**Kick-off: tilting vacuum lifter for framed solar modules**

A systems integrator who equips module packing lines wants a hand-guided vacuum lifter that hangs on an air balancer. One operator takes a module standing upright and lays it flat, or the reverse. Each lifter is fitted to one customer's line. We expect 40 a year.

**Load.** Rated load is 25 kg. The usual module is 1,650 x 990 x 40 mm, gripped on the glass. The lifter must also set to modules from 1,000 to 1,700 mm long.

**Motion.** Powered tilt from upright to level at about 25 degrees a second. It must stay put at any angle when the operator lets go or the air fails. The lifter turns by hand under the hook, at least 135 degrees each way.

**Interfaces.** The balancer's hook needs an eye 25 mm wide inside. The balancer supplies filtered air at 6 bar through hoses of 6 mm bore, and takes raise and lower as two air signals. There is a mains socket at the crane's post.

**Limits.** The lifter weighs at most 28 kg. From the hook's seat to the middle of an upright module is at most 850 mm, because the halls are low.

**Safety.** EN 13155 applies: twice the rated load held at every tilt, a warning of low vacuum, a reserve if the supply fails, and no release by a single mistaken action. One leak must not drop the module. Each grip must take 250 N downward.

**Site.** Indoor packing hall. The lifter is wiped with water-based cleaner and must not rust. Air is metered, so it should not blow while a module is merely being held.

**Cost.** A middle-priced product. The integrator does his own repairs and wants wearing parts that he can buy anywhere.

Processes and suppliers are open.

**Design reasoning**

**What the glass asks of the vacuum**

The rated load weighs 25 x 9.81 = 245 N. Upright, only friction holds it. Leaning back, the weight also pulls the glass off the cups. With a friction of 0.5 the worst lean is 27 degrees, where a cup holds its upright value divided by 1.118.

I set the warning at -71 kPa and size everything there. A 110 mm cup that seals on a 100 mm circle pulls 7,850 mm² x 0.071 MPa = 558 N, so friction holds 279 N upright. At 27 degrees two cups hold 499 N, or 2.03 times the load. A 90 mm sealing circle would give only 1.65. So any circuit needs at least two of these cups.

**Six cups in two circuits**

Four cups on two bars, one circuit to each bar, would be lighter. But if one bar leaks, the other holds the module 510 mm off its middle. That is 125 N m on cups 566 mm apart, or 221 N each. With its share of the weight each cup sees 253 N of its 279 N, so the factor of two is gone.

I use three bars. The outer four cups form one circuit and the centre two the other, both symmetrical about the middle. At a friction of 0.5, either circuit alone holds twice the load. The centre pair has little lever against roll, so after an outer leak the operator must steady the module and set it down.

**Tube that carries load and vacuum**

Slotted aluminium profile adjusts easily, but needs a hose to each of six cups. Welded 25 mm square stainless tube, 2 mm thick, is its own vacuum duct, so three hoses do. Stainless also stands the cleaner without paint.

The outer bars slide on a 1,500 mm beam, from 360 to 710 mm off the middle, and a star knob clamps each. With the bars fully out and the centre circuit lost, each end of the beam carries 123 N at 620 mm from the centre sleeve: 76 N m on 1,228 mm³, or 62 MPa, with about 3 mm of sag. The bellows take that up.

**Air for everything**

A battery pump and an electric tilt would need a charger and wiring, and the balancer would still want air signals. Ejectors, cylinders and air valves run on the supply that is already at the hook, so there are no electrics.

**Tilting: short levers, locked cylinders**

Upright is the hard end. The load acts about 120 mm behind the tilt pin, giving 29 N m, and the frame adds about 3. Two 50 mm ISO cylinders at 6 bar push 1,178 N each on a lever of 23.5 mm, which makes 55 N m. The tilt therefore needs about 3.5 bar. One such cylinder gives 28 N m, too little. A larger single one would have to stand beside the column and push the frame off-centre.

Past flat, load and frame pull back toward upright with about 31 N m. The cylinders pull 2 x 990 N x 66 mm = 131 N m there. The whole travel uses 99.8 mm of the 100 mm stroke.

A pilot-operated check valve in each cylinder port is the brake. When the selector is let go, or a tube tears, the cylinders stay locked. Spherical eyes at both ends absorb what welding pulls out of line.

The 16 mm tilt pin carries most in the proof test, upright at twice the load. The locked cylinders then hold 62 N m, or 1,317 N each, and with the weight of frame and load the pin sees about 3,200 N. Its bending stress is 37 MPa. The cylinders hang on a 20 mm axle, which sees 1,317 N x 36 mm = 47 N m, or 60 MPa, at its hangers.

**Past flat, because it hangs askew**

With the frame flat, the weight lies on the operator's side and the lifter hangs an estimated 7 to 8 degrees askew. The tilt therefore runs to 100 degrees, and the glass should be level at about 97.

**A box that clears the module**

The control box encloses the column, and its rear stands 13.5 mm from the frame of an upright module. Floor and lid are welded to the column. The front housing and rear cover carry nothing, so they come off with every tube in place. The ejectors sit outside on the left wall, where their cartridges lift out.

**Swivel and handle**

A thrust ball bearing 51103 carries the load, and a stop ends the turn at 156 degrees each way before the spiral hose winds tight. The M10 eye bolt is rated at 230 kg against 47 kg hanging. Spring pins lock the three threads in the load path.

The bar is 326 mm in front of the column's axis. With 250 N at mid-grip, the 25 mm tube sees about 60 MPa at the arm. The crank of the right grip is twisted by 14 N m, about 45 MPa in shear.

**Logic without a wire**

Both green buttons in series start suction. Both red ones, pressed within half a second, release it. Vacuum switches stop each ejector at -80 kPa and restart it at -75. An interlock blocks raising and blows a whistle unless both circuits are beyond -71 kPa or suction is released. A 0.1 litre air reserve sounds the whistle when the supply fails. Lowering is never blocked. Each circuit has a non-return valve and a 0.27 litre vacuum tank.

**Made for forty a year**

That number pays for no tooling. Tubes are sawn, plates laser cut and folded, round parts turned, and manifolds milled from aluminium bar. Holes that must line up are reamed after welding. Cylinders, valves, cups and fittings are standard bought parts.

**Hoses, assembly and service**

Two 12 mm feeds loop down to a distributor on the frame, with a filter for each circuit. Three 10 mm branches go on to the bars, and the outer two have slack for sliding. Clips take the pull off the 4 and 6 mm tubes that pass through the box's floor.

The bars are welded and leak-tested first, then the frame and column. The box is piped while open on all four sides, then closed. Swivel, frame, sliding bars and cylinders follow. Filters, cups and ejectors unscrew from outside.

**Check against the brief**

- Twice 25 kg at every tilt, with either circuit lost: not shown yet. The sum gives 2.03 at worst, for a module gripped at its middle, but it misses if friction is below 0.49 or the warning comes weaker than about -70 kPa. Friction on the customer's glass is to be tested, and so is the warning switches' scatter; if either falls short, the cups must be larger.
- Modules of 1,000 to 1,700 mm: met, if they are at least 710 mm wide, which the outer cups need; lengthwise the cups span 830 mm with the bars fully in. The beam overhangs the shortest by about 250 mm at each end. The buyer must say whether his modules are that wide and his line has room for the beam.
- Level: expected at 97 degrees, to be tested. Upright: missed. The loaded lifter leans an estimated 3 to 4 degrees, so the module stands just short of plumb unless steadied. Once the arm has grown as asked below, the eye must be set so that the module hangs plumb, which leaves the empty lifter more askew. Those 4 degrees add to the 8 when flat, so level comes as late as 102, and the rod pins must sit closer to the tilt pin to reach it on the same stroke.
- 25 degrees a second: to be tested with both ejectors running.
- Holding its angle: provided by the lock valves; leakage is to be tested.
- Turning: met, 156 degrees each way against 135.
- Eye and signals: met; the eye is 25 mm wide inside, and raise and lower go up as two air signals. Air supply: the ejectors get an estimated 2.8 bar while both run, within their range of 2.3 to 7; to be tested.
- Mass: about 22 kg by estimate, within 28; to be weighed.
- Hook to module middle: met, 767 mm against 850.
- Warning and two-hand release: met; the whistle is set to -71 kPa, and one red button alone releases nothing. Holding time on the reserve: to be tested.
- 250 N on each grip: met by calculation for the arm as drawn, about 60 MPa in the bar and 45 in shear in the crank, where 304 yields at about 200 and 115; the welds are to be proof-loaded.
- Air while holding: met; the ejectors run only to restore vacuum.
- Rust: met. The eye bolt, rod eyes, knob studs and circlips are bought in stainless steel, because the cleaner would get at zinc-plated or blackened ones. The eye bolt is rated at 230 kg, and the rod eyes at 8 kN or more against 1,317 N in the proof test. The circlips and knobs only keep parts from sliding. The knobs' threads are greased so that they don't seize. The cylinders' rods and rear balls are chromed. The swivel's bearing is plain bearing steel, but it is closed in and packed with grease, so it stays a standard part.
- Wearing parts: met for bushes, bearings and cylinders, which are standard sizes; missed for the ejector, filter and valve cartridges, whose seats differ from maker to maker. These must become complete units with standard pipe threads; room for them has to be found. The cups have a standard G1/4 thread, but a second maker whose cup also seals on 100 mm has yet to be found.
- Cost: not costed; parts and labour have to be priced before release, and the buyer asked for his limit.

One danger remains: the module's lower edge swings toward the operator and ends about 260 mm beyond the handlebar. He cannot stand back while it tilts, because he holds the selector there. The arm must grow by 260 mm plus room for his legs; its strength and the lifter's balance have to be worked out again.

**What is still to change**

The longer arm, the new places of the eye and the rod pins, and the complete ejector, filter and valve units are not in the model that follows. Its release waits for all of them.

design.py (build123d, millimetres) builds the pieces and their assembly, and ends with product, the parts list, where each made piece names the folder of its shop programs. Its other words: bodies: what moves as one, the first standing still; joins: how the copies of a body hold; joints: a tree, each at 0 in the pose drawn; stops: copies that meet at the end of a range; loops: pins that close a linkage; cables: drawn only; order: each copy with the way it comes from, and how far; show: about six seconds of the product at work; stands: false if it is held, hung or bolted down; mounted: what a wall, door or bench holds; carries: the load of its use; yearly: how many are made in a year; spec: the ratings, loads, sizes and flows of such a product; drives: what moves each axis; tools: tool points with their payload. Part 1 of 4:

FILE: design.py
"""Pneumatic vacuum lifter for framed solar modules: six cups, two vacuum circuits, a powered tilt from upright to flat."""

import math
from collections import namedtuple

from build123d import *


UP, DOWN = (Align.CENTER, Align.CENTER, Align.MIN), (Align.CENTER, Align.CENTER, Align.MAX)
SIDES = (-1, 1)
PX, NX, PY, NY, PZ, NZ = (1, 0, 0), (-1, 0, 0), (0, 1, 0), (0, -1, 0), (0, 0, 1), (0, 0, -1)

# ---------------------------------------------------------------- threads and holes
Thread = namedtuple("Thread", "d pitch drill")
M3, M4, M5, M8, M10 = Thread(3, 0.5, 2.5), Thread(4, 0.7, 3.3), Thread(5, 0.8, 4.2), Thread(8, 1.25, 6.8), Thread(10, 1.5, 8.5)
M12F, M14F, M16F = Thread(12, 1, 11), Thread(14, 1, 13), Thread(16, 1.5, 14.5)
M18F, M22F, M33F = Thread(18, 1.5, 16.5), Thread(22, 1.5, 20.5), Thread(33, 1.5, 31.5)
G18, G14 = Thread(9.73, 0.907, 8.8), Thread(13.16, 1.337, 11.8)  # ISO 228 pipe threads G1/8 and G1/4
CLEAR = {M4: 4.5, M5: 5.5, M8: 9}
CLINCH_HOLE = {M4: 5.4, M5: 6.4}
LEAD_IN = 0.5
WELD_PLAY, TUBE_PLAY = 0.2, 0.35  # of a turned boss, and of a raw tube, in the hole that it is welded into
RUN_PLAY = 0.05  # comes off every pin that turns in a bush
REAM_STOCK = 0.2
POINT = 140  # drill point
RIVET_NUT_D, RIVET_NUT_HEAD, RIVET_NUT_L, RIVET_NUT_THREAD = 6, 7, 10, 6  # M4, set flush in a countersink

# A hole: d and depth are the drill's; size is the Thread or the reamer that follows it down to reach.
Bore = namedtuple("Bore", "at way d depth size reach flat countersink", defaults=(None, 0, False, 0))


def on(block, side, a, b):
    """A spot on one side of a centred block: its point, and the way into the block."""
    k, sign = "XYZ".index(side[1]), 1 if side[0] == "+" else -1
    at, way = [a, b], [0, 0]
    at.insert(k, sign * block[k] / 2)
    way.insert(k, -sign)
    return tuple(at), tuple(way)


def drilled(spot, d, depth, flat=False):
    return Bore(*spot, d, depth, flat=flat)


def tapped(spot, thread, reach, depth=None, flat=False):
    return Bore(*spot, thread.drill, depth or math.ceil(reach + 2 * thread.pitch), thread, reach, flat)


def reamed(spot, d, reach):
    return Bore(*spot, d - REAM_STOCK, reach + 1, d, reach)


def port(spot, thread, passage, depth):
    """A tapped port, with a passage drilled on from its floor."""
    return [tapped(spot, thread, PORT_REACH[thread]), drilled(spot, passage, depth)]


PORT_REACH, G18_STUD = {M5: 5.5, G18: 7, G14: 11}, 5.5

# ---------------------------------------------------------------- pose
LEAN = 20
TILT_RANGE = 100  # from upright to past flat, because the lifter hangs 8 degrees askew when its frame lies flat
PAYLOAD = 25  # kg
VACUUM_WARNING, VACUUM_RESTART, VACUUM_FULL = -71, -75, -80  # kPa: the whistle's and interlock's limit, and the ejectors' working range

# ---------------------------------------------------------------- module (z = 0 is its glass)
MODULE = (1650, 990, 40)
MODULE_RIM, MODULE_LIP, MODULE_FLANGE = 12, 1.5, 28
LAMINATE_T, RIBBON_T = 4.4, 0.3  # glass, cells and backsheet as one
CELL, CELL_PITCH, CELLS = 156, 159, (10, 6)
RIBBON_W, RIBBONS = 2, 3
MODULE_AT = (20, -90)  # its middle, along the beam and up the glass

# ---------------------------------------------------------------- frame (upright, about the tilt pin; the glass lies toward +y)
WALL, TUBE_R = 2, 3  # of all square tubes
GLASS_Y = 100
PIN_Z = -Vector(0, GLASS_Y + MODULE[2] - MODULE_LIP, MODULE_AT[1] - MODULE[1] / 2).rotate(Axis.X, -LEAN).Z
BEAM, BEAM_L, BEAM_Z = 25, 1500, -55
SLEEVE, CENTRE_SLEEVE_L, SLIDE_SLEEVE_L = 30, 180, 90
SLEEVE_Y = SLEEVE / 2
BEAM_Y = SLEEVE - WALL - BEAM / 2  # the knobs press the beam against the sleeves' rear walls
BAR, BAR_X, OUTER_BAR_L, CENTRE_BAR_L = 25, 510, 620, 510
BAR_Y = SLEEVE + BAR / 2
CAP_T, CAP_INSET = 2, 1
CUP_FROM_END = 27
OUTER_PORT_Z, CENTRE_PORT_Z = 140, -75  # hose ports, from the beam
SLIDE_X = BAR_X + 20 - SLIDE_SLEEVE_L / 2
SLIDE_IN, SLIDE_OUT = 150, 200
STOP_HEAD = 7  # screws under the beam end the slides
STOP_X = (SLIDE_X - SLIDE_SLEEVE_L / 2 - SLIDE_IN - STOP_HEAD / 2, SLIDE_X + SLIDE_SLEEVE_L / 2 + SLIDE_OUT + STOP_HEAD / 2)
BOSS_D, CUP_BOSS_PASSAGE = 18, 5
CUP_BOSS_PROUD, CUP_COLLAR_D, CUP_COLLAR_H = 3, 20, 7  # its closed end takes one weld, and its collar keeps the cup's seat clear of the other
CUP_BOSS_L = CUP_BOSS_PROUD + BAR + CUP_COLLAR_H
CUP_PORT = tapped(((0, 0, CUP_BOSS_L), NZ), G14, 12, CUP_COLLAR_H + BAR / 2 + CUP_BOSS_PASSAGE)
PORT_BOSS_H, PORT_SPIGOT_D, SPIGOT_L = 10, 16, 2
CLAMP_NUT_D, CLAMP_NUT_H, CLAMP_SPIGOT_D, CLAMP_SPIGOT_L = 13, 7, 9, 1.5
SEAL_T = 1.5  # DIN 7603 ring under each cup
CUP_H = GLASS_Y - BAR_Y - BAR / 2 - CUP_COLLAR_H - SEAL_T  # drawn in by the vacuum
CUP_LIP_D, CUP_BELLOWS_D, CUP_BACK_D, CUP_BACK_H, CUP_STUD = 110, 70, 46, 10, 9
CUP_SEAL_D, CUP_CLEATS = 100, 12  # the lip seals at its rim, and cleats carry the glass inside it: at the warning limit two cups hold twice the payload at any tilt
KNOB_D, KNOB_H, KNOB_STUD = 25, 16, 16

# ---------------------------------------------------------------- tilt hinge and linkage
Bush = namedtuple("Bush", "bore d length flange")
BUSH_16 = Bush(16, 18, 12, 24)  # sold oversize, and drawn as pressed into its H7 seat
BUSH_T, END_PLAY = 1, 0.25
Circlip = namedtuple("Circlip", "groove lug width")
CIRCLIP_16 = Circlip(15.2, 3.7, 2.2)  # DIN 471
CIRCLIP_T, GROOVE_W, GROOVE_EDGE = 1, 1.1, 2.5
PLATE_T = 6
PIVOT_BOSS_D, PIVOT_BOSS_L = 25, 46
CHEEK_X = PIVOT_BOSS_L / 2 + BUSH_T + END_PLAY  # inner faces
CHEEK_R, CHEEK_RIM = 18, 8
KEEPER, KEEPER_T, KEEPER_BITE, KEEPER_PITCH, KEEPER_Z = (32, 22), 3, 3, 18, -19
KEEPER_SLOT_X = CHEEK_X + PLATE_T
TILT_PIN_ENDS = (-KEEPER_SLOT_X - 1, KEEPER_SLOT_X + KEEPER_T + 5)
Eye = namedtuple("Eye", "bore ball ball_w d w")  # a spherical bearing, and the eye round it
ROD_EYE, REAR_EYE = Eye(10, 19.05, 14, 28, 10.5), Eye(16, 28.6, 21, 40, 15)  # both balls take up what the welding pulls out of line
ROD_EYE_L, ROD_EYE_THREAD = 48, 29
ROD_PIN_AT = (-22, -68)
LUG_T, LUG_R, LUG_FOOT, FORK_PLAY = 5, 14, 22, 0.5
LUG_X = ROD_EYE.ball_w / 2 + FORK_PLAY  # inner faces, from the cylinder's axis
ROD_PIN_ENDS = (-2 * (LUG_X + LUG_T) - 1.5, KEEPER_T + 2)  # from the outer lug's face
FLAG_REACH, FLAG_R = 16, (9, 6)  # a flag welded to each rod pin, and one screw, keep it in and from turning
FLAG_TAP = (ROD_PIN_AT[0], ROD_PIN_AT[1] - FLAG_REACH)
CYL_X = 62
CYL_BORE, CYL_STROKE, CYL_E, CYL_BODY, CYL_CAP = 50, 100, 65, 206, 33  # ISO 15552
CYL_TG, CYL_BG, CYL_COLLAR, CYL_NOSE, CYL_TAIL = 46.5, 16, 40, 26.8, 4
CYL_ROD, CYL_WH, CYL_ROD_THREAD, CYL_FLATS = 20, 37, 22, 17
CYL_SLOT, CYL_SLOT_PITCH = (5, 4.5), 24  # sensor slots along the rear and both sides
STROKE_LEFT = 0.1  # the rod eyes are set on their threads, 2 either way, so that the stroke ends as the frame meets its buffer
REAR_EYE_H, REAR_EYE_BASE, REAR_EYE_FOOT = 27, 10, 46  # ISO 15552 MP6
REAR_EYE_RECESS = (CYL_COLLAR + 0.2, CYL_TAIL + 0.5)
AXLE_AT, AXLE_D = (-31, 330), 20
AXLE_SHOULDER = CYL_X - REAR_EYE.ball_w / 2 - END_PLAY
AXLE_GROOVE = CYL_X + REAR_EYE.ball_w / 2 + END_PLAY
HANGER_R, HANGER_BACK, HANGER_DROP = 16, 45, 45
BUFFER_D, BUFFER_Z = 15, 140  # it takes up the play of the upright frame

# ---------------------------------------------------------------- column, box and swivel (about the tilt pin)
COLUMN = 40
BOX_W, BOX_FRONT, BOX_BACK, BOX_Z, BOX_H = 136, -91, 85, 352, 201
BOX_TOP = BOX_Z + BOX_H
SKIN_T, TRAY_T, BEND_R = 1.5, 2, 2
TRAY_W, TRAY_FRONT, TRAY_BACK = BOX_W - 2 * SKIN_T, BOX_FRONT + SKIN_T + 0.2, BOX_BACK - SKIN_T
FLANGE_H, FLANGE_HOLE, FLANGE_SETBACK = 20, 13, 6
TRAY_SIDE_FLANGE, TRAY_REAR_FLANGE = (TRAY_FRONT + FLANGE_SETBACK / 2, TRAY_BACK - FLANGE_SETBACK), TRAY_W - 2 * FLANGE_SETBACK
SEAM_Y, SEAM_GAP = -61, 0.5  # where the housing meets side plate and rear cover; housing and cover carry nothing, and come off with all tubes in place
COVER_EDGE, COVER_FLANGE = SEAM_GAP - TRAY_W / 2, BOX_BACK - SEAM_Y - SEAM_GAP
SIDE_SCREW_Y, REAR_SCREW_X, BOX_HOLE = ((-70, -53, 62), (-70, -53)), 52, 5  # left wall, right wall; the holes take up the welding's scatter
SIDE_SCREWS = [(s, y) for s, row in zip(SIDES, SIDE_SCREW_Y) for y in row]
COLUMN_ENDS = (-COLUMN / 2, BOX_TOP - TRAY_T)
GROMMET_Y, GROMMET_HOLE, GROMMET_BORE, GROMMET_D, GROMMET_LIP = -52, 30, 24, 37, 2.2
GROMMETS_AT = [(0, GROMMET_Y), (-42, 2)]  # for the tubes to the handle, and for those to the frame
BULKHEAD_X, BULKHEAD_Y, BULKHEAD_HOLE, BULKHEAD_UP, BULKHEAD_DOWN = (-45, 0, 45), -70, 14.5, 14, 18
GAUGE_X, GAUGE_Z, GAUGE_D = 45, 393, 27
FRONT_HOLE = 28.5  # clears the gauges and the regulator's nut
REGULATOR_AT, REGULATOR_BODY, REGULATOR_HOLE = (-45, 505), (24, 24, 36), 18.5
REGULATOR_TAB_W, REGULATOR_TAB_T, REGULATOR_TAB_Y = 32, 3, BOX_FRONT + 3.5  # hangs from the lid
REGULATOR_Y = REGULATOR_TAB_Y + REGULATOR_TAB_T
COLUMN_NUT_FLANGE, COLUMN_NUT_D, COLUMN_NUT_H, COLUMN_NUT_THREAD, COLUMN_NUT_FILLET = (44, 4), 26, 27, 24, 3
SWIVEL_Z, SWIVEL_D, SWIVEL_H, SWIVEL_FLOOR, SWIVEL_THREAD = 591, 40, 42, 12, 17
THRUST_BORE, THRUST_D, THRUST_H, THRUST_BALL, THRUST_BALLS = 17, 30, 9, 4.762, 13  # bearing 51103
STEM_HEAD, STEM_L, STEM_SEAT, STEM_THREAD, STEM_SLOT = (26, 6), 52, 4, 30, (3, 2.5)
SWIVEL_CAP_H, SWIVEL_CAP_SPIGOT, SWIVEL_CAP_RELIEF = 8, 14.5, (30.5, 3)
SWIVEL_FLATS, SWIVEL_CAP_FLAT_H, SWIVEL_FLAT_H = 36, 6, 10  # one spanner holds the housing while another tightens the cap
EYE_OUTER, EYE_INNER, EYE_SHANK = 45, 25, 17  # DIN 580 M10
LOCK_PIN_D, CAP_PIN_DROP, STEM_PIN_Z = 4, 5.5, 13  # spring pins lock all three threads that the load hangs on; their holes are drilled through the tightened parts
CAP_PIN_L, STEM_PIN_L = 40, 24
SWIVEL_STOP_Z, SWIVEL_STOP_HEAD, SWIVEL_STOP_L = 5, 8.5, 6  # a screw's head on the housing meets a finger on the lid, before the spiral hose winds tight
FINGER, FINGER_T, FINGER_Y = (10, SWIVEL_Z + SWIVEL_FLAT_H - BOX_TOP), 5, COLUMN_NUT_FLANGE[0] / 2
SWIVEL_TURN = 180 - math.degrees(math.atan2(FINGER[0] / 2, FINGER_Y) + math.asin(SWIVEL_STOP_HEAD / 2 / math.hypot(FINGER[0] / 2, FINGER_Y)))
TANK_AT, TANK_D, TANK_WALL, TANK_L, TANK_END, TANK_SPIGOTS = (29, 52), 55, 2, 144, 6, (7, 3)  # a vacuum reserve of 0.27 litre to each circuit
AIR_RESERVE_AT, AIR_RESERVE, AIR_RESERVE_PORT = (42, 2), (40, 96), 10  # 0.1 litre of air, which blows the whistle when the supply fails
INTERLOCK, INTERLOCK_Z, INTERLOCK_SCREW, INTERLOCK_PITCH = (22, 64, 20), 498, 23, 13  # on the column's left side
SOUND_SLOT, SOUND_SLOTS, SOUND_PITCH, SOUND_AT = (20, 3), 5, 7, (-30, 518)  # in the rear cover, behind the whistle
COIL_AT, COIL_Z, COIL_R, COIL_PITCH, COIL_TURNS, COIL_LEAD = (-15, 15), 568, 48, 62, 3, 100

# Ejector block: one cartridge to each circuit
EJECTOR_BLOCK = (38, 92, 102)
EJECTOR_AT = (-BOX_W / 2 - EJECTOR_BLOCK[0] / 2, -2, 419)
EJECTOR_Y, EJECTOR_BORE, EJECTOR_DEPTH = 22, 16, 88
EJECTOR_HOLDER, EJECTOR_SILENCER = (36, 40), (26, 40)
EJECTOR_SEATS = [on(EJECTOR_BLOCK, "+Z", 0, s * EJECTOR_Y) for s in SIDES]
EJECTOR_AIR, EJECTOR_RESERVE = ([on(EJECTOR_BLOCK, "+X", s * EJECTOR_Y, z) for s in SIDES] for z in (-32, 21))
EJECTOR_OUTLETS = [on(EJECTOR_BLOCK, side, 0, -9) for side in ("-Y", "+Y")]
EJECTOR_GAUGE = on(EJECTOR_BLOCK, "-Y", 0, 22)
EJECTOR_SCREWS, EJECTOR_SINK = [on(EJECTOR_BLOCK, "-X", 0, z) for z in (-22, 30)], 8
EJECTOR_WALL_HOLE = 13
EJECTOR_GROOVE_Y, EJECTOR_GROOVE = 36, (4, 1.5)  # down its outer face, near both edges
EJECTOR_BORES = [
    *(b for s in EJECTOR_SEATS for b in (tapped(s, M22F, 12.5, 15, flat=True), reamed(s, EJECTOR_BORE, EJECTOR_DEPTH))),
    *(b for s in EJECTOR_AIR + EJECTOR_RESERVE for b in port(s, M5, 3, 13)),
    *(b for s in EJECTOR_OUTLETS for b in port(s, G14, 6, 20)), *port(EJECTOR_GAUGE, G18, 3, 20),
    *(b for s in EJECTOR_SCREWS for b in (drilled(s, 10, EJECTOR_SINK, flat=True), drilled(s, CLEAR[M5], EJECTOR_BLOCK[0] + 1)))]

# Switch manifold, on the floor behind the box's front: gauge, vacuum switch and warning switch of each circuit, on a gallery that reads its cups
STANDOFF_H, STANDOFF_FLATS, STANDOFF_THREAD = 20, 7, 8
SWITCH_BLOCK = (124, 26, 2 * (GAUGE_Z - BOX_Z - TRAY_T - STANDOFF_H))
SWITCH_AT = (0, BOX_FRONT + SKIN_T + 3 + SWITCH_BLOCK[1] / 2, GAUGE_Z)
SWITCH_GAUGES = [on(SWITCH_BLOCK, "-Y", s * GAUGE_X, 0) for s in SIDES]  # outer circuit, centre circuit
SWITCH_SEATS, WARNING_SEATS = ([on(SWITCH_BLOCK, "+Z", s * x, 0) for s in SIDES] for x in (51, 25))
SWITCH_LINES = [on(SWITCH_BLOCK, "+Y", s * 31, 0) for s in SIDES]
SWITCH_ENDS = [on(SWITCH_BLOCK, side, 0, 0) for side in ("-X", "+X")]
SWITCH_FEET = [on(SWITCH_BLOCK, "-Z", s * 40, 0) for s in SIDES]
SWITCH_BORES = [
    *(b for s in SWITCH_ENDS for b in port(s, M5, 4, 43)), *(b for s in SWITCH_GAUGES for b in port(s, G18, 2.5, 12.5)),
    *(b for s in SWITCH_SEATS + WARNING_SEATS for b in port(s, G18, 2, SWITCH_BLOCK[2] / 2 - 0.5)), *(b for s in SWITCH_LINES for b in port(s, M5, 2.5, 12.5)),
    *(tapped(s, M4, STANDOFF_THREAD + 1.5) for s in SWITCH_FEET)]

# Sub-base of the suction valve, on the column's front; each gallery is named for the valve's port
SUB_BASE, SUCTION_VALVE, VALVE_SINK, VALVE_PORT = (40, 18, 104), (18, 84, 26), 2, 4.2
SUB_BASE_AT = (0, -COLUMN / 2 - SUB_BASE[1] / 2, 472)
GALLERY_Z = {12: -32, 3: -24, 2: -16, 1: 0, 4: 16, 5: 24, 14: 32}  # 1 supply, 2 vents, 4 ejectors, 3 and 5 exhausts, 12 and 14 pilots
SUB_PORTS = {n: [on(SUB_BASE, side, 0, z) for side in ("-X", "+X")] for n, z in GALLERY_Z.items()}
SUB_SCREWS = [on(SUB_BASE, "-Y", 0, s * 47) for s in SIDES]
VALVE_SCREWS = [on(SUB_BASE, "-Y", s * 5.5, s * 24) for s in SIDES]
SUB_BASE_BORES = [
    *(b for s in SUB_PORTS[1] for b in port(s, G18, 5, 21)), *(b for s in SUB_PORTS[2] + SUB_PORTS[4] for b in port(s, M5, 3.5, 21)),
    *(b for n in (12, 14) for b in port(SUB_PORTS[n][1], M5, 3.5, 21)), *(drilled(s, 3.5, 21) for s in (SUB_PORTS[3][1], SUB_PORTS[5][0])),
    *(drilled(on(SUB_BASE, "-Y", 0, z), VALVE_PORT, 12) for z in GALLERY_Z.values()),
    *(drilled(s, CLEAR[M4], SUB_BASE[1] + 1) for s in SUB_SCREWS), *(tapped(s, M3, 7) for s in VALVE_SCREWS)]

# Tilt manifold behind the column: each of the selector's two lines feeds two lock valves, and pilots the other two open
TILT_BLOCK, TILT_SINK = (40, 30, 36), 10
TILT_BLOCK_GAP = 5  # the end of the centre bar swings in under it
TILT_BLOCK_AT = (0, (COLUMN + TILT_BLOCK[1]) / 2, BEAM_Z + CENTRE_BAR_L / 2 + TILT_BLOCK_GAP + TILT_BLOCK[2] / 2)
TILT_GALLERY_Y = (-7.5, 7.5)  # rods out, rods in
TILT_INLETS = [on(TILT_BLOCK, "+Z", 0, y) for y in TILT_GALLERY_Y]
TILT_OUTLETS = [on(TILT_BLOCK, side, y, z) for side in ("-X", "+X") for z in (9, -9) for y in TILT_GALLERY_Y]
TILT_SCREWS = [on(TILT_BLOCK, "+Y", s * 10, 0) for s in SIDES]
TILT_BORES = [
    *(b for s in TILT_INLETS for b in port(s, M5, 3.5, 29)), *(b for s in TILT_OUTLETS for b in port(s, M5, 3, 20)),
    *(b for s in TILT_SCREWS for b in (drilled(s, 8, TILT_SINK, flat=True), drilled(s, CLEAR[M4], TILT_BLOCK[1] + 1)))]

# Distributor on the frame: a filter pocket to each circuit, the centre bar's in front of the outer bars'.
# Branches, vent valve and sensing line all open under the filter
DISTRIBUTOR = (50, 54, 76)
TAB_T, TAB_H, TAB_L = 4, 40, 46
DISTRIBUTOR_AT = (-66, SLEEVE + TAB_T + DISTRIBUTOR[1] / 2, 46)
CENTRE_Y, OUTER_Y, FILTER_DEPTH, BRANCH_Z, SENSE_Z, VACUUM_BORE = -13, 13, 40, -24, -7, 7
FILTER_SEATS = [on(DISTRIBUTOR, "+Z", 0, y) for y in (CENTRE_Y, OUTER_Y)]
FEED_INLETS = [on(DISTRIBUTOR, "-X", CENTRE_Y, 2.5), on(DISTRIBUTOR, "-X", OUTER_Y, 21)]
BRANCH_OUTLETS = [on(DISTRIBUTOR, "-X", OUTER_Y, BRANCH_Z), on(DISTRIBUTOR, "-Z", 0, CENTRE_Y), on(DISTRIBUTOR, "+X", OUTER_Y, BRANCH_Z)]  # left, centre, right
VENT_SEATS = [on(DISTRIBUTOR, "-X", CENTRE_Y, BRANCH_Z), on(DISTRIBUTOR, "-Z", 0, OUTER_Y)]
SENSE_PORTS = [on(DISTRIBUTOR, "+X", y, SENSE_Z) for y in (CENTRE_Y, OUTER_Y)]
DISTRIBUTOR_SCREWS = [on(DISTRIBUTOR, "-Y", 17, z) for z in (10, 30)]
TAB_Z = DISTRIBUTOR_AT[2] + sum(at[2] for at, _ in DISTRIBUTOR_SCREWS) / 2
TAB_HOLES = [(DISTRIBUTOR_AT[0] + at[0] + BAR / 2, DISTRIBUTOR_AT[2] + at[2] - TAB_Z) for at, _ in DISTRIBUTOR_SCREWS]
DISTRIBUTOR_BORES = [
    *(tapped(s, M18F, 11.5, FILTER_DEPTH, flat=True) for s in FILTER_SEATS), *(b for s in FEED_INLETS for b in port(s, G14, VACUUM_BORE, 20)),
    *(b for s in BRANCH_OUTLETS + VENT_SEATS for b in port(s, G14, VACUUM_BORE, 38 if s[1] == PZ else 24)),
    *(b for s in SENSE_PORTS for b in port(s, M5, 3, 24)), *(tapped(s, M5, 14) for s in DISTRIBUTOR_SCREWS)]

# ---------------------------------------------------------------- handle (about the handlebar's middle; +y runs up the arm)
HANDLE_AT, ARM_SLOPE = (-326, 54), 26
ARM, ARM_NOSE = 35, 18
ARM_L = (-COLUMN / 2 - HANDLE_AT[0]) / math.cos(math.radians(ARM_SLOPE))
BRACE_Z, BRACE_FOOT, BRACE_TOE = (266, 290), (-125, -170), 5
CLIP_W, CLIP_T, CLIP_WALL, CLIP_REACH = 9, 1.6, 2, 15  # DIN 3016
CLIP_Z, CLIP_BORE = 264, 12  # on the brace: it takes the pull off the handle's tubes
LINE_CLIP_AT, LINE_CLIP_BORE = (11, 180), 8.7  # on the column's left side, for the three tubes to the frame
CLIP_TAP = (GROMMET_Y + CLIP_REACH, CLIP_Z)
GRIP_TUBE_D, HANDLEBAR_HOLE, HANDLEBAR_ENDS = 25, 25.4, (-245, 138)
GRIP_D, LEFT_GRIP_L, RIGHT_GRIP_L, GRIP_END = 30, 130, 100, 3
RATING_PLATE_X, RATING_PLATE_Y, RATING_FLANGE_X, RATING_FLANGE_H = (-15, 75), (62, 148), 22, 41
SELECTOR_AT, SELECTOR_BODY, SELECTOR_HOLE, SELECTOR_TURN = (48, -3), (30, 30, 36), 22.5, 45
SELECTOR_KEY = (3.2, 13)  # keyway of the IEC 60947 22 mm hole: width, and reach from the middle
CONSOLE_T = PLATE_T
LEFT_CONSOLE_X, LEFT_CONSOLE_Y, LEFT_TONGUE = (-152, -74), (9, 58), (-112, -6)
RIGHT_CONSOLE_Y = (-74, 6)
CRANK_REACH, CRANK_RISE, CRANK_R, GRIP_TUBE_L = 58, 8, 15, 105  # the right grip stands forward of the bar, and is welded fast
CARTRIDGE_BORE, CARTRIDGE_DEPTH, CARTRIDGE_INLET, CARTRIDGE_COLLAR, PLUNGER_D, PLUNGER_STROKE = 9, 19, 14.5, 3, 5, 4
BUTTON_D, BUTTON_OUT = 20, 14
GUARD_D, GUARD_BORE, GUARD_H, GUARD_FLATS = 25, 22, 15, 22  # each red button lies sunk in a collar of its own colour
THUMB_D, THUMB_OUT, THUMB_HOLE = 16, 10, 17.5  # the hoist's two buttons stand 4 out of the right console, clear of the hand on the grip


def cartridge_seat(spot):
    """The stepped bore of a push-valve cartridge: air comes in at its side and leaves at its end."""
    return [tapped(spot, M12F, 8.5, 10.5, flat=True), reamed(spot, CARTRIDGE_BORE, CARTRIDGE_DEPTH)]


BUTTON_BLOCK, BUTTON_X, BUTTON_OUTLET = (60, 33, 26), 17, 27
BUTTON_BLOCKS_AT = [(-110, 2 + BUTTON_BLOCK[1] / 2, -GRIP_TUBE_D / 2 - CONSOLE_T - BUTTON_BLOCK[2] / 2), (102, RIGHT_CONSOLE_Y[0] + BUTTON_BLOCK[1] / 2, GRIP_TUBE_D / 2 - BUTTON_BLOCK[2] / 2)]
BUTTON_SEATS = [on(BUTTON_BLOCK, "-Y", s * BUTTON_X, 0) for s in SIDES]  # red, green
BUTTON_INLETS, BUTTON_OUTLETS = ([on(BUTTON_BLOCK, "-Z", s * BUTTON_X, depth - BUTTON_BLOCK[1] / 2) for s in SIDES] for depth in (CARTRIDGE_INLET, BUTTON_OUTLET))
BUTTON_SCREWS = [on(BUTTON_BLOCK, "-Z", s * 7, 0) for s in SIDES]
BUTTON_BORES = [
    *(b for s in BUTTON_SEATS for b in (*cartridge_seat(s), drilled(s, 4, BUTTON_OUTLET + 2))),
    *(b for s in BUTTON_INLETS + BUTTON_OUTLETS for b in port(s, M5, 3, BUTTON_BLOCK[2] / 2 - 0.5)), *(drilled(s, CLEAR[M4], BUTTON_BLOCK[2] + 1) for s in BUTTON_SCREWS)]

HOIST_BLOCK, HOIST_X = (62, 26, 26), 16  # under the right console, behind the buttons
HOIST_AT = (BUTTON_BLOCKS_AT[1][0], -27, GRIP_TUBE_D / 2 - HOIST_BLOCK[2] / 2)
HOIST_SEATS = [on(HOIST_BLOCK, "+Z", s * HOIST_X, 0) for s in SIDES]  # lower, raise
HOIST_OUTLETS = [on(HOIST_BLOCK, "-Z", s * HOIST_X, 0) for s in SIDES]
HOIST_INLET = on(HOIST_BLOCK, "-X", 0, HOIST_BLOCK[2] / 2 - CARTRIDGE_INLET)
HOIST_SCREWS = [on(HOIST_BLOCK, "-Z", 0, s * 8) for s in SIDES]
HOIST_BORES = [
    *(b for s in HOIST_SEATS for b in cartridge_seat(s)), *(tapped(s, M5, PORT_REACH[M5]) for s in HOIST_OUTLETS),
    *port(HOIST_INLET, M5, 4, 46), *(drilled(s, CLEAR[M4], HOIST_BLOCK[2] + 1) for s in HOIST_SCREWS)]

AIR_BLOCK = (26, 52, 18)  # shares the air out under the arm
AIR_AT = (0, 105, -ARM / 2 - AIR_BLOCK[2] / 2)
AIR_INLET, AIR_END = on(AIR_BLOCK, "+Y", 0, 0), on(AIR_BLOCK, "-Y", 0, 0)
AIR_OUTLETS = [on(AIR_BLOCK, side, y, 0) for side in ("-X", "+X") for y in (-14, 6)]
AIR_SCREWS = [on(AIR_BLOCK, "-Z", s * 8, -4) for s in SIDES]
AIR_BORES = [
    *port(AIR_INLET, G18, 5, 43), *(b for s in (*AIR_OUTLETS, AIR_END) for b in port(s, M5, 3, 12)), *(drilled(s, CLEAR[M4], AIR_BLOCK[2] + 1) for s in AIR_SCREWS)]
TWO_HAND, TWO_HAND_Y, TWO_HAND_SCREW = (30, 56, 20), 215, 20  # under the arm

# Push-in fittings; axis is the height of an elbow's tube, 0 on a straight one
Fitting = namedtuple("Fitting", "thread stud flats hex_h body axis reach tube")
STRAIGHT_M5, ELBOW_M5 = Fitting(M5, 4, 10, 4, 9.8, 0, 16.7, 4), Fitting(M5, 4, 8, 4, 10.5, 12, 18.5, 4)
STRAIGHT_G18, ELBOW_G18 = Fitting(G18, G18_STUD, 13, 5, 11.8, 0, 19, 6), Fitting(G18, G18_STUD, 13, 5, 12.8, 14, 21, 6)
CHECK_M5 = STRAIGHT_M5._replace(reach=26)
STRAIGHT_G14, ELBOW_G14 = Fitting(G14, 7, 17, 5.5, 16.8, 0, 24, 10), Fitting(G14, 7, 16, 5.5, 21, 17.5, 30, 12)
Banjo = namedtuple("Banjo", "thread stud flats hex_h body axes reach height")  # two sockets for 4 mm tube, one above the other
DOUBLE_M5, LOCK_VALVE = Banjo(M5, 4, 8, 4, 10.5, (12, 23), 18.5, 29), Banjo(G14, 7, 19, 6, 19, (14, 27), 22, 34)  # the lock valve's are its line and its pilot
SOCKET = 10  # depth that a tube goes in
BARB_BODY, BARB_AXIS, BARB_L, BARB_GAP, BARB_STUD = 14, 8.4, 17, 2, 11  # brass elbow R1/4 for 6 mm hose
TUBE_D, SUPPLY_D, COIL_D, BRANCH_D, FEED_D = 4, 6, 8, 10, 12  # outsides; spiral hose and branches go on 6 mm barbs
FERRULE_L, FERRULE_T, FERRULE_COLLAR = 13, 0.5, 1.5  # crimped on the bench, over every hose on a barb; its collar closes on the barb's neck

# ---------------------------------------------------------------- holes of the tubes
BOSS_HOLE = BOSS_D + WELD_PLAY


def cup_stations(length):
    return [s * (length / 2 - CUP_FROM_END) for s in SIDES]


def crossbar_bores(length, port_z):
    return [*(drilled(((0, -BAR / 2, z), PY), BOSS_HOLE, BAR + 2) for z in cup_stations(length)), drilled(((0, -BAR / 2, port_z), PY), PORT_SPIGOT_D + WELD_PLAY, 2 * WALL)]


def in_wall(at, way):
    """The hole for a rivet nut, through one wall of a tube."""
    return Bore(at, way, RIVET_NUT_D, 2 * WALL, countersink=RIVET_NUT_HEAD)


BEAM_BORES = [in_wall((s * x, 0, -BEAM / 2), PZ) for s in SIDES for x in STOP_X]
SLIDE_BORES = [drilled(((0, -SLEEVE / 2, 0), PY), CLAMP_SPIGOT_D + WELD_PLAY, 2 * WALL)]
COLUMN_BORES = [
    drilled(((-COLUMN / 2, 0, 0), PX), PIVOT_BOSS_D, COLUMN + 2),
    *(in_wall((at[0], -COLUMN / 2, SUB_BASE_AT[2] + at[2]), PY) for at, _ in SUB_SCREWS),
    *(in_wall((at[0], COLUMN / 2, TILT_BLOCK_AT[2]), NY) for at, _ in TILT_SCREWS), in_wall((0, COLUMN / 2, BUFFER_Z), NY),
    *(in_wall((-COLUMN / 2, 0, INTERLOCK_Z + s * INTERLOCK_SCREW), PX) for s in SIDES), in_wall((-COLUMN / 2, LINE_CLIP_AT[0] - CLIP_REACH, LINE_CLIP_AT[1]), PX)]
ARM_BORES = [
    drilled(((-ARM / 2, 0, 0), PX), HANDLEBAR_HOLE, ARM + 2), *(in_wall((at[0], AIR_AT[1] + at[1], -ARM / 2), PZ) for at, _ in AIR_SCREWS),
    *(in_wall((0, TWO_HAND_Y + s * TWO_HAND_SCREW, -ARM / 2), PZ) for s in SIDES)]
KEEPER_HOLES = [(s * KEEPER_PITCH / 2, KEEPER_Z) for s in SIDES]
CONSOLE_TAPS = [[(block[0] + at[0], block[1] + at[1]) for at, _ in BUTTON_SCREWS] for block in BUTTON_BLOCKS_AT]
HOIST_TAPS, THUMB_HOLES = ([(HOIST_AT[0] + at[0], HOIST_AT[1] + at[1]) for at, _ in spots] for spots in (HOIST_SCREWS, HOIST_SEATS))

# ---------------------------------------------------------------- holes of the box: (along, across, diameter)
FLOOR_HOLES = [
    *((*at, GROMMET_HOLE) for at in GROMMETS_AT), *((s * TANK_AT[0], TANK_AT[1], CLEAR[M5]) for s in SIDES), (*AIR_RESERVE_AT, CLEAR[M5]),
    *((at[0], SWITCH_AT[1], CLEAR[M4]) for at, _ in SWITCH_FEET)]
LID_HOLES = [(0, 0, COLUMN_NUT_D + WELD_PLAY), *((x, BULKHEAD_Y, BULKHEAD_HOLE) for x in BULKHEAD_X)]
BOX_SCREW_Z = (BOX_Z + FLANGE_HOLE, BOX_TOP - FLANGE_HOLE)
FRONT_HOLES = [*((s * GAUGE_X, GAUGE_Z, FRONT_HOLE) for s in SIDES), (*REGULATOR_AT, FRONT_HOLE)]
WALL_HOLES, COVER_SCREW_Y = [(SIDE_SCREW_Y[1][0], z, BOX_HOLE) for z in BOX_SCREW_Z], SIDE_SCREW_Y[1][1]
COVER_ROWS = [s * (BOX_H / 2 - FLANGE_HOLE) for s in SIDES]
SIDE_PLATE_HOLES = [(y, z, BOX_HOLE) for y in SIDE_SCREW_Y[0][1:] for z in BOX_SCREW_Z] + [
    (EJECTOR_AT[1] + at[1], EJECTOR_AT[2] + at[2], d) for spots, d in ((EJECTOR_AIR + EJECTOR_RESERVE, EJECTOR_WALL_HOLE), (EJECTOR_SCREWS, CLINCH_HOLE[M5])) for at, _ in spots]


# ================================================================ features that several pieces share
def sink(bores):
    """Drills, taps and reams the part that is being built."""
    for b in bores:
        with Locations(Plane(b.at, z_dir=b.way)):
            Cylinder(b.d / 2, b.depth, align=UP, mode=Mode.SUBTRACT)
            if b.size:
                Cylinder(getattr(b.size, "d", b.size) / 2, b.reach, align=UP, mode=Mode.SUBTRACT)
            if b.countersink:
                Cone(b.countersink / 2, 0, b.countersink / 2, align=UP, mode=Mode.SUBTRACT)
            if not b.flat:
                with Locations((0, 0, b.depth)):
                    Cone(b.d / 2, 0, b.d / 2 / math.tan(math.radians(POINT / 2)), align=UP, mode=Mode.SUBTRACT)


def step(d, z0, z1, mode=Mode.ADD):
    """A round step on the z axis of the part that is being built."""
    with Locations((0, 0, z0)):
        Cylinder(d / 2, z1 - z0, align=UP, mode=mode)


def rim(part, d, at, axis=Axis.Z):
    """The round edges of diameter d at that place along the axis."""
    return part.edges().filter_by(GeomType.CIRCLE).filter_by(lambda e: abs(2 * e.radius - d) < 0.01 and abs(e.arc_center.dot(axis.direction) - at) < 0.01)


def square_section(size, plane):
    with BuildSketch(plane) as section:
        RectangleRounded(size, size, TUBE_R)
        RectangleRounded(size - 2 * WALL, size - 2 * WALL, TUBE_R - WALL, mode=Mode.SUBTRACT)
    return section.sketch


def square_tube(size, plane, length, bores=()):
    with BuildPart() as tube:
        extrude(square_section(size, plane), length / 2, both=True)
        sink(bores)
    return tube.part


def round_tube(d, wall, z0, z1):
    with BuildPart() as tube:
        step(d, z0, z1)
        step(d - 2 * wall, z0, z1, Mode.SUBTRACT)
    return tube.part


def rounded(*corners):
    """A flat outline through corners (x, y, radius)."""
    with BuildSketch() as outline:
        Polygon(*(c[:2] for c in corners), align=None)
        for x, y, r in corners:
            if r:
                fillet(outline.vertices().sort_by_distance((x, y, 0))[0], r)
    return outline.sketch


def plate(outline, thickness, holes=()):
    """A flat plate with round holes (x, y, diameter)."""
    with BuildPart() as flat:
        extrude(outline, thickness, dir=PZ)
        for x, y, d in holes:
            with Locations((x, y, thickness)):
                Hole(d / 2)
    return flat.part


def block(size, bores):
    with BuildPart() as body:
        Box(*size)
        sink(bores)
    return body.part


def channel_section(plane, width, height, t):
    """A sheet folded to a U: its outside stands on the plane's x axis."""
    with BuildSketch(plane) as section:
        with Locations((0, height)):
            RectangleRounded(width, 2 * height, BEND_R + t)
            RectangleRounded(width - 2 * t, 2 * (height - t), BEND_R, mode=Mode.SUBTRACT)
            Rectangle(2 * width, 2 * height, align=(Align.CENTER, Align.MIN), mode=Mode.SUBTRACT)
    return section.sketch


def flange_section(plane, height, t):
    """One bend and its flange: the heel is at the plane's origin, the sheet lies toward -x, the flange rises along y."""
    with BuildSketch(plane) as section:
        with Locations((-BEND_R - t, BEND_R + t)):
            Circle(BEND_R + t)
            Circle(BEND_R, mode=Mode.SUBTRACT)
            Rectangle(height, height, align=(Align.MIN, Align.MAX), mode=Mode.INTERSECT)
            with Locations((BEND_R, 0)):
                Rectangle(t, height - BEND_R - t, align=(Align.MIN, Align.MIN))
    return section.sketch


# ================================================================ frame: TIG welded stainless tube; the crossbars carry the vacuum
def make_beam():
    return square_tube(BEAM, Plane.YZ, BEAM_L, BEAM_BORES)


def make_centre_sleeve():
    return square_tube(SLEEVE, Plane.YZ, CENTRE_SLEEVE_L)


def make_slide_sleeve():
    return square_tube(SLEEVE, Plane.YZ, SLIDE_SLEEVE_L, SLIDE_BORES)


def make_outer_crossbar():
    return square_tube(BAR, Plane.XY, OUTER_BAR_L - 2 * CAP_T, crossbar_bores(OUTER_BAR_L, OUTER_PORT_Z))


def make_centre_crossbar():
    return square_tube(BAR, Plane.XY, CENTRE_BAR_L - 2 * CAP_T, crossbar_bores(CENTRE_BAR_L, CENTRE_PORT_Z))


def tube_cap(size):
    with BuildPart() as cap:
        with BuildSketch():
            RectangleRounded(size - 2 * CAP_INSET, size - 2 * CAP_INSET, TUBE_R - CAP_INSET)
        extrude(amount=CAP_T)
    return cap.part


def make_bar_cap():
    return tube_cap(BAR)


def make_cup_boss():
    with BuildPart() as boss:
        step(BOSS_D, 0, CUP_BOSS_L)
        step(CUP_COLLAR_D, CUP_BOSS_L - CUP_COLLAR_H, CUP_BOSS_L)
        chamfer(rim(boss, BOSS_D, 0), LEAD_IN)
        sink([CUP_PORT])
        with Locations((0, 0, CUP_BOSS_PROUD + BAR / 2)):
            Cylinder(CUP_BOSS_PASSAGE / 2, 2 * BOSS_D, rotation=(0, 90, 0), mode=Mode.SUBTRACT)  # opens the cup to the bar
    return boss.part


def weld_boss(d, height, spigot_d, spigot_l, thread):
    with BuildPart() as boss:
        step(d, 0, height)
        step(spigot_d, -spigot_l, 0)
        chamfer(rim(boss, d, height) + rim(boss, spigot_d, -spigot_l), LEAD_IN)
        step(thread.d, -spigot_l, height, Mode.SUBTRACT)
    return boss.part


def make_port_boss():
    return weld_boss(BOSS_D, PORT_BOSS_H, PORT_SPIGOT_D, SPIGOT_L, G14)


def make_clamp_nut():
    return weld_boss(CLAMP_NUT_D, CLAMP_NUT_H, CLAMP_SPIGOT_D, CLAMP_SPIGOT_L, M5)


def make_cheek():
    front, back, low, high = -CHEEK_RIM, SLEEVE + CHEEK_RIM, BEAM_Z - SLEEVE / 2 - CHEEK_RIM, BEAM_Z + SLEEVE / 2 + CHEEK_RIM
    outline = rounded((-CHEEK_R, CHEEK_R, 16), (-CHEEK_R, high, 20), (front, low, 6), (back, low, 6), (back, high, 10), (CHEEK_R - 4, CHEEK_R, 16))
    with BuildPart() as cheek:
        add(plate(outline, PLATE_T, [(0, 0, BUSH_16.bore), *((*p, M5.d) for p in KEEPER_HOLES)]))
        with BuildSketch():
            with Locations((SLEEVE_Y, BEAM_Z)):
                RectangleRounded(SLEEVE + TUBE_PLAY, SLEEVE + TUBE_PLAY, TUBE_R)
        extrude(amount=PLATE_T, mode=Mode.SUBTRACT)
        chamfer(rim(cheek, BUSH_16.bore, PLATE_T), LEAD_IN)
    return cheek.part


def make_rod_lug():
    (y, z), top, low, tip = ROD_PIN_AT, BEAM_Z + SLEEVE / 2 - 4, BEAM_Z - SLEEVE / 2, FLAG_TAP[1] - 9
    outline = rounded((0, top, 0), (-6, top, 3), (y - LUG_R, z + 10, 12), (y - LUG_R, tip, 12), (y + 10, tip, 12), (LUG_FOOT, low - 6, 3), (LUG_FOOT, low, 0), (0, low, TUBE_R - 0.5))
    with BuildPart() as lug:
        add(plate(outline, LUG_T, [(y, z, ROD_EYE.bore), (*FLAG_TAP, M5.d)]))
        chamfer(rim(lug, ROD_EYE.bore, 0) + rim(lug, ROD_EYE.bore, LUG_T), LEAD_IN)
    return lug.part


def make_distributor_tab():
    outline = rounded((0, -TAB_H / 2, 0), (0, TAB_H / 2, 0), (-TAB_L, TAB_H / 2, 6), (-TAB_L, -TAB_H / 2, 6))
    return plate(outline, TAB_T, [(*p, CLEAR[M5]) for p in TAB_HOLES])


def make_distributor():
    return block(DISTRIBUTOR, DISTRIBUTOR_BORES)


# ================================================================ tilt hinge and linkage
def make_tilt_pin():
    d = BUSH_16.bore - RUN_PLAY
    with BuildPart() as pin:
        step(d, *TILT_PIN_ENDS)
        chamfer(pin.edges().filter_by(GeomType.CIRCLE), 2 * LEAD_IN)
        with Locations((0, KEEPER_BITE - BUSH_16.bore / 2, KEEPER_SLOT_X)):
            Box(d, d, KEEPER_T + WELD_PLAY, align=(Align.CENTER, Align.MAX, Align.MIN), mode=Mode.SUBTRACT)  # the keeper lies in this slot
    return pin.part


def make_keeper():
    top = KEEPER_BITE - BUSH_16.bore / 2 - WELD_PLAY
    with BuildSketch() as outline:
        with Locations((0, top - KEEPER[1] / 2)):
            RectangleRounded(*KEEPER, 3)
    return plate(outline.sketch, KEEPER_T, [(*p, CLEAR[M5]) for p in KEEPER_HOLES])


def make_pivot_boss():
    with BuildPart() as boss:
        step(PIVOT_BOSS_D - WELD_PLAY, -PIVOT_BOSS_L / 2, PIVOT_BOSS_L / 2)
        step(BUSH_16.d, -PIVOT_BOSS_L / 2, PIVOT_BOSS_L / 2, Mode.SUBTRACT)
        chamfer(boss.edges().filter_by(GeomType.CIRCLE), LEAD_IN)
    return boss.part


def circlip_end(clip, d, z, way=1):
    """The groove of a circlip, from z outward, on the shaft that is being built."""
    with Locations((0, 0, z + way * GROOVE_W / 2)):
        Cylinder(d / 2 + 1, GROOVE_W, mode=Mode.SUBTRACT)
        Cylinder(clip.groove / 2, GROOVE_W)


def make_rod_pin():
    with BuildPart() as pin:
        step(ROD_EYE.bore - RUN_PLAY, *ROD_PIN_ENDS)
        chamfer(pin.edges().filter_by(GeomType.CIRCLE), LEAD_IN)
    return pin.part


def make_pin_flag():
    wide, narrow = FLAG_R
    outline = rounded((-wide, -wide, wide - 1), (wide / 2, -wide, wide), (FLAG_REACH + narrow, -narrow, narrow - 1), (FLAG_REACH + narrow, narrow, narrow - 1), (wide / 2, wide, wide), (-wide, wide, wide - 1))
    return plate(outline, KEEPER_T, [(0, 0, ROD_EYE.bore + WELD_PLAY), (FLAG_REACH, 0, CLEAR[M5])])


def make_axle():
    d, end = REAR_EYE.bore - RUN_PLAY, AXLE_GROOVE + GROOVE_W + GROOVE_EDGE
    with BuildPart() as axle:
        step(d, -end, end)
        step(AXLE_D, -AXLE_SHOULDER, AXLE_SHOULDER)
        for s in SIDES:
            chamfer(rim(axle, d, s * end) + rim(axle, AXLE_D, s * AXLE_SHOULDER), LEAD_IN)
            circlip_end(CIRCLIP_16, d, s * AXLE_GROOVE, s)
    return axle.part


def make_hanger():
    outline = rounded((-HANGER_R, HANGER_R, 10), (-HANGER_R, -HANGER_R, 12), (HANGER_R, -HANGER_DROP, 6), (HANGER_BACK, -HANGER_DROP, 4), (HANGER_BACK, HANGER_R - 8, 4), (HANGER_R, HANGER_R, 10))
    return plate(outline, PLATE_T, [(0, 0, AXLE_D + WELD_PLAY)])


def make_tilt_manifold():
    return block(TILT_BLOCK, TILT_BORES)


# ================================================================ column and control box
def make_column():
    with BuildPart() as column:
        extrude(square_section(COLUMN, Plane.XY.offset(COLUMN_ENDS[0])), COLUMN_ENDS[1] - COLUMN_ENDS[0])
        sink(COLUMN_BORES)
    return column.part


def tray(holes, side_screws):
    """A plate with flanges at both sides and at the rear; press nuts in them take the housing and the rear cover."""
    (front, back), inner = TRAY_SIDE_FLANGE, TRAY_REAR_FLANGE
    with BuildPart() as sheet:
        extrude(channel_section(Plane.XZ.offset(-back), TRAY_W, FLANGE_H, TRAY_T), back - front)
        with Locations((0, TRAY_FRONT)):
            Box(inner, TRAY_BACK - BEND_R - TRAY_T - TRAY_FRONT, TRAY_T, align=(Align.CENTER, Align.MIN, Align.MIN))
        extrude(flange_section(Plane((0, TRAY_BACK, 0), PY, PX), FLANGE_H, TRAY_T), inner / 2, both=True)
        for x, y, d in holes:
            with Locations((x, y, TRAY_T)):
                Hole(d / 2)
        with Locations(*(Plane((s * TRAY_W / 2, y, FLANGE_HOLE), z_dir=(s, 0, 0)) for s, y in side_screws)):
            Hole(CLINCH_HOLE[M4] / 2, TRAY_T)
        with Locations(*(Plane((s * REAR_SCREW_X, TRAY_BACK, FLANGE_HOLE), z_dir=PY) for s in SIDES)):
            Hole(CLINCH_HOLE[M4] / 2, TRAY_T)
    return sheet.part


def make_floor():
    with BuildPart() as floor:
        add(tray(FLOOR_HOLES, SIDE_SCREWS))
        with BuildSketch():
            RectangleRounded(COLUMN + TUBE_PLAY, COLUMN + TUBE_PLAY, TUBE_R)
        extrude(amount=TRAY_T, mode=Mode.SUBTRACT)
    return floor.part


LID_SCREWS = [(-s, y) for s, y in SIDE_SCREWS]  # the lid lies upside down


def make_lid():
    return tray(LID_HOLES, LID_SCREWS)


def make_regulator_tab():
    half, top = REGULATOR_TAB_W / 2, BOX_TOP - TRAY_T - REGULATOR_AT[1]
    return plate(rounded((-half, top, 0), (-half, -half, 8), (half, -half, 8), (half, top, 0)), REGULATOR_TAB_T, [(0, 0, REGULATOR_HOLE)])


def make_housing():
    with BuildPart() as housing:
        extrude(channel_section(Plane((0, BOX_FRONT, BOX_Z)), BOX_W, SEAM_Y - BOX_FRONT, SKIN_T), BOX_H)
        for x, z, d in FRONT_HOLES:
            with Locations(Plane((x, BOX_FRONT, z), z_dir=NY)):
                Hole(d / 2, SKIN_T)
        for y, z, d in WALL_HOLES:
            with Locations(*(Plane((s * BOX_W / 2, y, z), z_dir=(s, 0, 0)) for s in SIDES)):
                Hole(d / 2, SKIN_T)
    return housing.part


def make_side_plate():
    with BuildSketch() as outline:
        with Locations((SEAM_Y + SEAM_GAP, BOX_Z)):
            Rectangle(COVER_FLANGE, BOX_H, align=Align.MIN)
    return plate(outline.sketch, SKIN_T, SIDE_PLATE_HOLES)


def sound_slots():
    with BuildSketch() as slots:
        with Locations((SOUND_AT[0], BOX_Z + BOX_H / 2 - SOUND_AT[1])), GridLocations(SOUND_PITCH, 0, SOUND_SLOTS, 1):
            SlotOverall(*SOUND_SLOT, rotation=90)
    return slots.sketch

def make_rear_cover():
    with BuildPart() as cover:
        extrude(flange_section(Plane((BOX_W / 2, 0, SKIN_T), PX, PY), COVER_FLANGE, SKIN_T), BOX_H / 2, both=True)
        with Locations((COVER_EDGE, 0)):
            Box(BOX_W / 2 - BEND_R - SKIN_T - COVER_EDGE, BOX_H, SKIN_T, align=(Align.MIN, Align.CENTER, Align.MIN))
        for y in COVER_ROWS:
            with Locations(*((s * REAR_SCREW_X, y, SKIN_T) for s in SIDES), Plane((BOX_W / 2, y, COVER_SCREW_Y - TRAY_BACK), z_dir=PX)):
                Hole(BOX_HOLE / 2, SKIN_T)
        extrude(sound_slots(), SKIN_T, dir=PZ, mode=Mode.SUBTRACT)
    return cover.part


def make_ejector_block():
    width, depth = EJECTOR_GROOVE
    with BuildPart() as body:
        add(block(EJECTOR_BLOCK, EJECTOR_BORES))
        with Locations(*((-EJECTOR_BLOCK[0] / 2, s * EJECTOR_GROOVE_Y) for s in SIDES)):
            Box(2 * depth, width, EJECTOR_BLOCK[2], mode=Mode.SUBTRACT)
    return body.part


def make_switch_manifold():
    return block(SWITCH_BLOCK, SWITCH_BORES)


def make_sub_base():
    return block(SUB_BASE, SUB_BASE_BORES)


def make_tank_shell():
    return round_tube(TANK_D, TANK_WALL, 0, TANK_L)


TANK_SPIGOT_D = TANK_D - 2 * TANK_WALL - 2 * WELD_PLAY
TANK_FOOT_BORE = tapped(((0, 0, TANK_END), NZ), M5, 7.5)
TANK_HEAD_BORE = tapped(((0, 0, TANK_END), NZ), M5, TANK_END + TANK_SPIGOTS[1] + 2)


def tank_end(spigot, bore):
    with BuildPart() as end:
        step(TANK_D, 0, TANK_END)
        step(TANK_SPIGOT_D, -spigot, 0)
        chamfer(rim(end, TANK_D, TANK_END) + rim(end, TANK_SPIGOT_D, -spigot), LEAD_IN)
        sink([bore])
    return end.part


def make_tank_foot():
    return tank_end(TANK_SPIGOTS[0], TANK_FOOT_BORE)


def make_tank_head():
    return tank_end(TANK_SPIGOTS[1], TANK_HEAD_BORE)


# ================================================================ swivel
COLUMN_NUT_BORE = tapped(((0, 0, COLUMN_NUT_H), NZ), M16F, COLUMN_NUT_THREAD, COLUMN_NUT_H + SPIGOT_L + 1)
SWIVEL_CAP_BORE = tapped(((0, 0, SWIVEL_CAP_H), NZ), M10, SWIVEL_CAP_H + SWIVEL_CAP_SPIGOT)
SWIVEL_STOP_BORE = tapped(((0, -SWIVEL_D / 2, SWIVEL_STOP_Z), PY), M5, SWIVEL_STOP_L + 1.2)


def pin_hole(across, z):
    """The hole of a spring pin, along x through a round piece."""
    return drilled(((-across / 2, 0, z), PX), LOCK_PIN_D, across + 1)


NUT_PIN_HOLE, STEM_PIN_HOLE = pin_hole(COLUMN_NUT_D, STEM_PIN_Z), pin_hole(M16F.d, BOX_TOP + STEM_PIN_Z - SWIVEL_Z - SWIVEL_FLOOR - THRUST_H)
HOUSING_PIN_HOLE, CAP_PIN_HOLE = pin_hole(SWIVEL_D, SWIVEL_H - CAP_PIN_DROP), pin_hole(M33F.d, -CAP_PIN_DROP)


def spanner_flats(z0, z1):
    """Two flats on the swivel's housing or cap, whichever is being built."""
    with Locations(*((s * SWIVEL_FLATS, 0, z0) for s in SIDES)):
        Box(SWIVEL_FLATS, SWIVEL_D, z1 - z0, align=UP, mode=Mode.SUBTRACT)


def make_column_nut():
    with BuildPart() as nut:
        step(COLUMN_NUT_D, -SPIGOT_L, COLUMN_NUT_H)
        step(COLUMN_NUT_FLANGE[0], 0, COLUMN_NUT_FLANGE[1])
        fillet(rim(nut, COLUMN_NUT_D, COLUMN_NUT_FLANGE[1]), COLUMN_NUT_FILLET)
        chamfer(rim(nut, COLUMN_NUT_D, COLUMN_NUT_H) + rim(nut, COLUMN_NUT_D, -SPIGOT_L) + rim(nut, *COLUMN_NUT_FLANGE), LEAD_IN)
        sink([COLUMN_NUT_BORE, NUT_PIN_HOLE])
    return nut.part


def make_swivel_stem():
    with BuildPart() as stem:
        step(STEM_HEAD[0], 0, STEM_HEAD[1])
        step(THRUST_BORE, -STEM_SEAT, 0)
        step(BUSH_16.bore - RUN_PLAY, STEM_THREAD - STEM_L, -STEM_SEAT)
        step(M16F.d, -STEM_L, STEM_THREAD - STEM_L)
        chamfer(rim(stem, *STEM_HEAD), LEAD_IN)
        chamfer(rim(stem, M16F.d, -STEM_L), 2 * LEAD_IN)
        with Locations((0, 0, STEM_HEAD[1])):
            Box(2 * STEM_HEAD[0], *STEM_SLOT, align=DOWN, mode=Mode.SUBTRACT)  # for the driver
        sink([STEM_PIN_HOLE])
    return stem.part


def make_swivel_housing():
    with BuildPart() as housing:
        step(SWIVEL_D, 0, SWIVEL_H)
        step(BUSH_16.d, 0, SWIVEL_FLOOR, Mode.SUBTRACT)
        step(M33F.drill, SWIVEL_FLOOR, SWIVEL_H, Mode.SUBTRACT)  # clear of the bearing's washer
        step(M33F.d, SWIVEL_H - SWIVEL_THREAD, SWIVEL_H, Mode.SUBTRACT)
        chamfer(rim(housing, SWIVEL_D, 0) + rim(housing, SWIVEL_D, SWIVEL_H) + rim(housing, BUSH_16.d, 0), LEAD_IN)
        spanner_flats(0, SWIVEL_FLAT_H)
        sink([HOUSING_PIN_HOLE, SWIVEL_STOP_BORE])
    return housing.part


def make_swivel_cap():
    with BuildPart() as cap:
        step(SWIVEL_D, 0, SWIVEL_CAP_H)
        step(SWIVEL_CAP_RELIEF[0], -SWIVEL_CAP_RELIEF[1], 0)
        step(M33F.d, -SWIVEL_CAP_SPIGOT, -SWIVEL_CAP_RELIEF[1])
        chamfer(rim(cap, SWIVEL_D, SWIVEL_CAP_H), LEAD_IN)
        chamfer(rim(cap, M33F.d, -SWIVEL_CAP_SPIGOT), 2 * LEAD_IN)
        spanner_flats(SWIVEL_CAP_H - SWIVEL_CAP_FLAT_H, SWIVEL_CAP_H)
        sink([SWIVEL_CAP_BORE, CAP_PIN_HOLE])
    return cap.part


def make_stop_finger():
    half, height = FINGER[0] / 2, FINGER[1]
    return plate(rounded((-half, 0, 0), (half, 0, 0), (half, height, 1), (-half, height, 1)), FINGER_T)


# ================================================================ handle
def make_handle_arm():
    with BuildPart() as arm:
        extrude(square_section(ARM, Plane.ZX.offset(-ARM_NOSE)), ARM_L + ARM_NOSE + ARM)
        split(bisect_by=Plane((0, ARM_L, 0), z_dir=Vector(NY).rotate(Axis.X, -ARM_SLOPE)))  # mitred to the column
        sink(ARM_BORES)
    return arm.part


def make_arm_cap():
    return tube_cap(ARM)


def arm_top(y):
    slope = math.radians(ARM_SLOPE)
    return HANDLE_AT[1] + (y - HANDLE_AT[0]) * math.tan(slope) + ARM / 2 / math.cos(slope)


def make_brace():
    heel, toe = BRACE_FOOT
    return plate(rounded(*((-COLUMN / 2, z, 0) for z in BRACE_Z), (toe, arm_top(toe) + BRACE_TOE, 3), (toe, arm_top(toe), 0), (heel, arm_top(heel), 0)), PLATE_T, [(*CLIP_TAP, M4.d)])


def make_handlebar():
    return round_tube(GRIP_TUBE_D, WALL, *HANDLEBAR_ENDS)


def selector_hole():
    with BuildSketch() as hole:
        Circle(SELECTOR_HOLE / 2)
        Rectangle(SELECTOR_KEY[1], SELECTOR_KEY[0], align=(Align.MIN, Align.CENTER))
    return hole.sketch


def make_rating_plate():
    (left, right), length, zone = RATING_PLATE_X, RATING_PLATE_Y[1] - RATING_PLATE_Y[0], BEND_R + TRAY_T
    with BuildPart() as sheet:
        extrude(rounded((left, zone + 2, 2), (RATING_FLANGE_X, zone + 2, 0), (RATING_FLANGE_X, zone, 0), (right, zone, 0), (right, length, 4), (left, length, 4)), TRAY_T, dir=NZ)
        extrude(flange_section(Plane((RATING_FLANGE_X, 0, 0), NY, PX), RATING_FLANGE_H, TRAY_T), right - RATING_FLANGE_X)
        fillet(sheet.edges().filter_by(Axis.Y).group_by(Axis.Z)[0], 4)
        with BuildSketch(Plane((SELECTOR_AT[0], 0, SELECTOR_AT[1] - ARM / 2 - TRAY_T), PX, NY)):
            add(selector_hole())
        extrude(amount=-TRAY_T, mode=Mode.SUBTRACT)
    return sheet.part
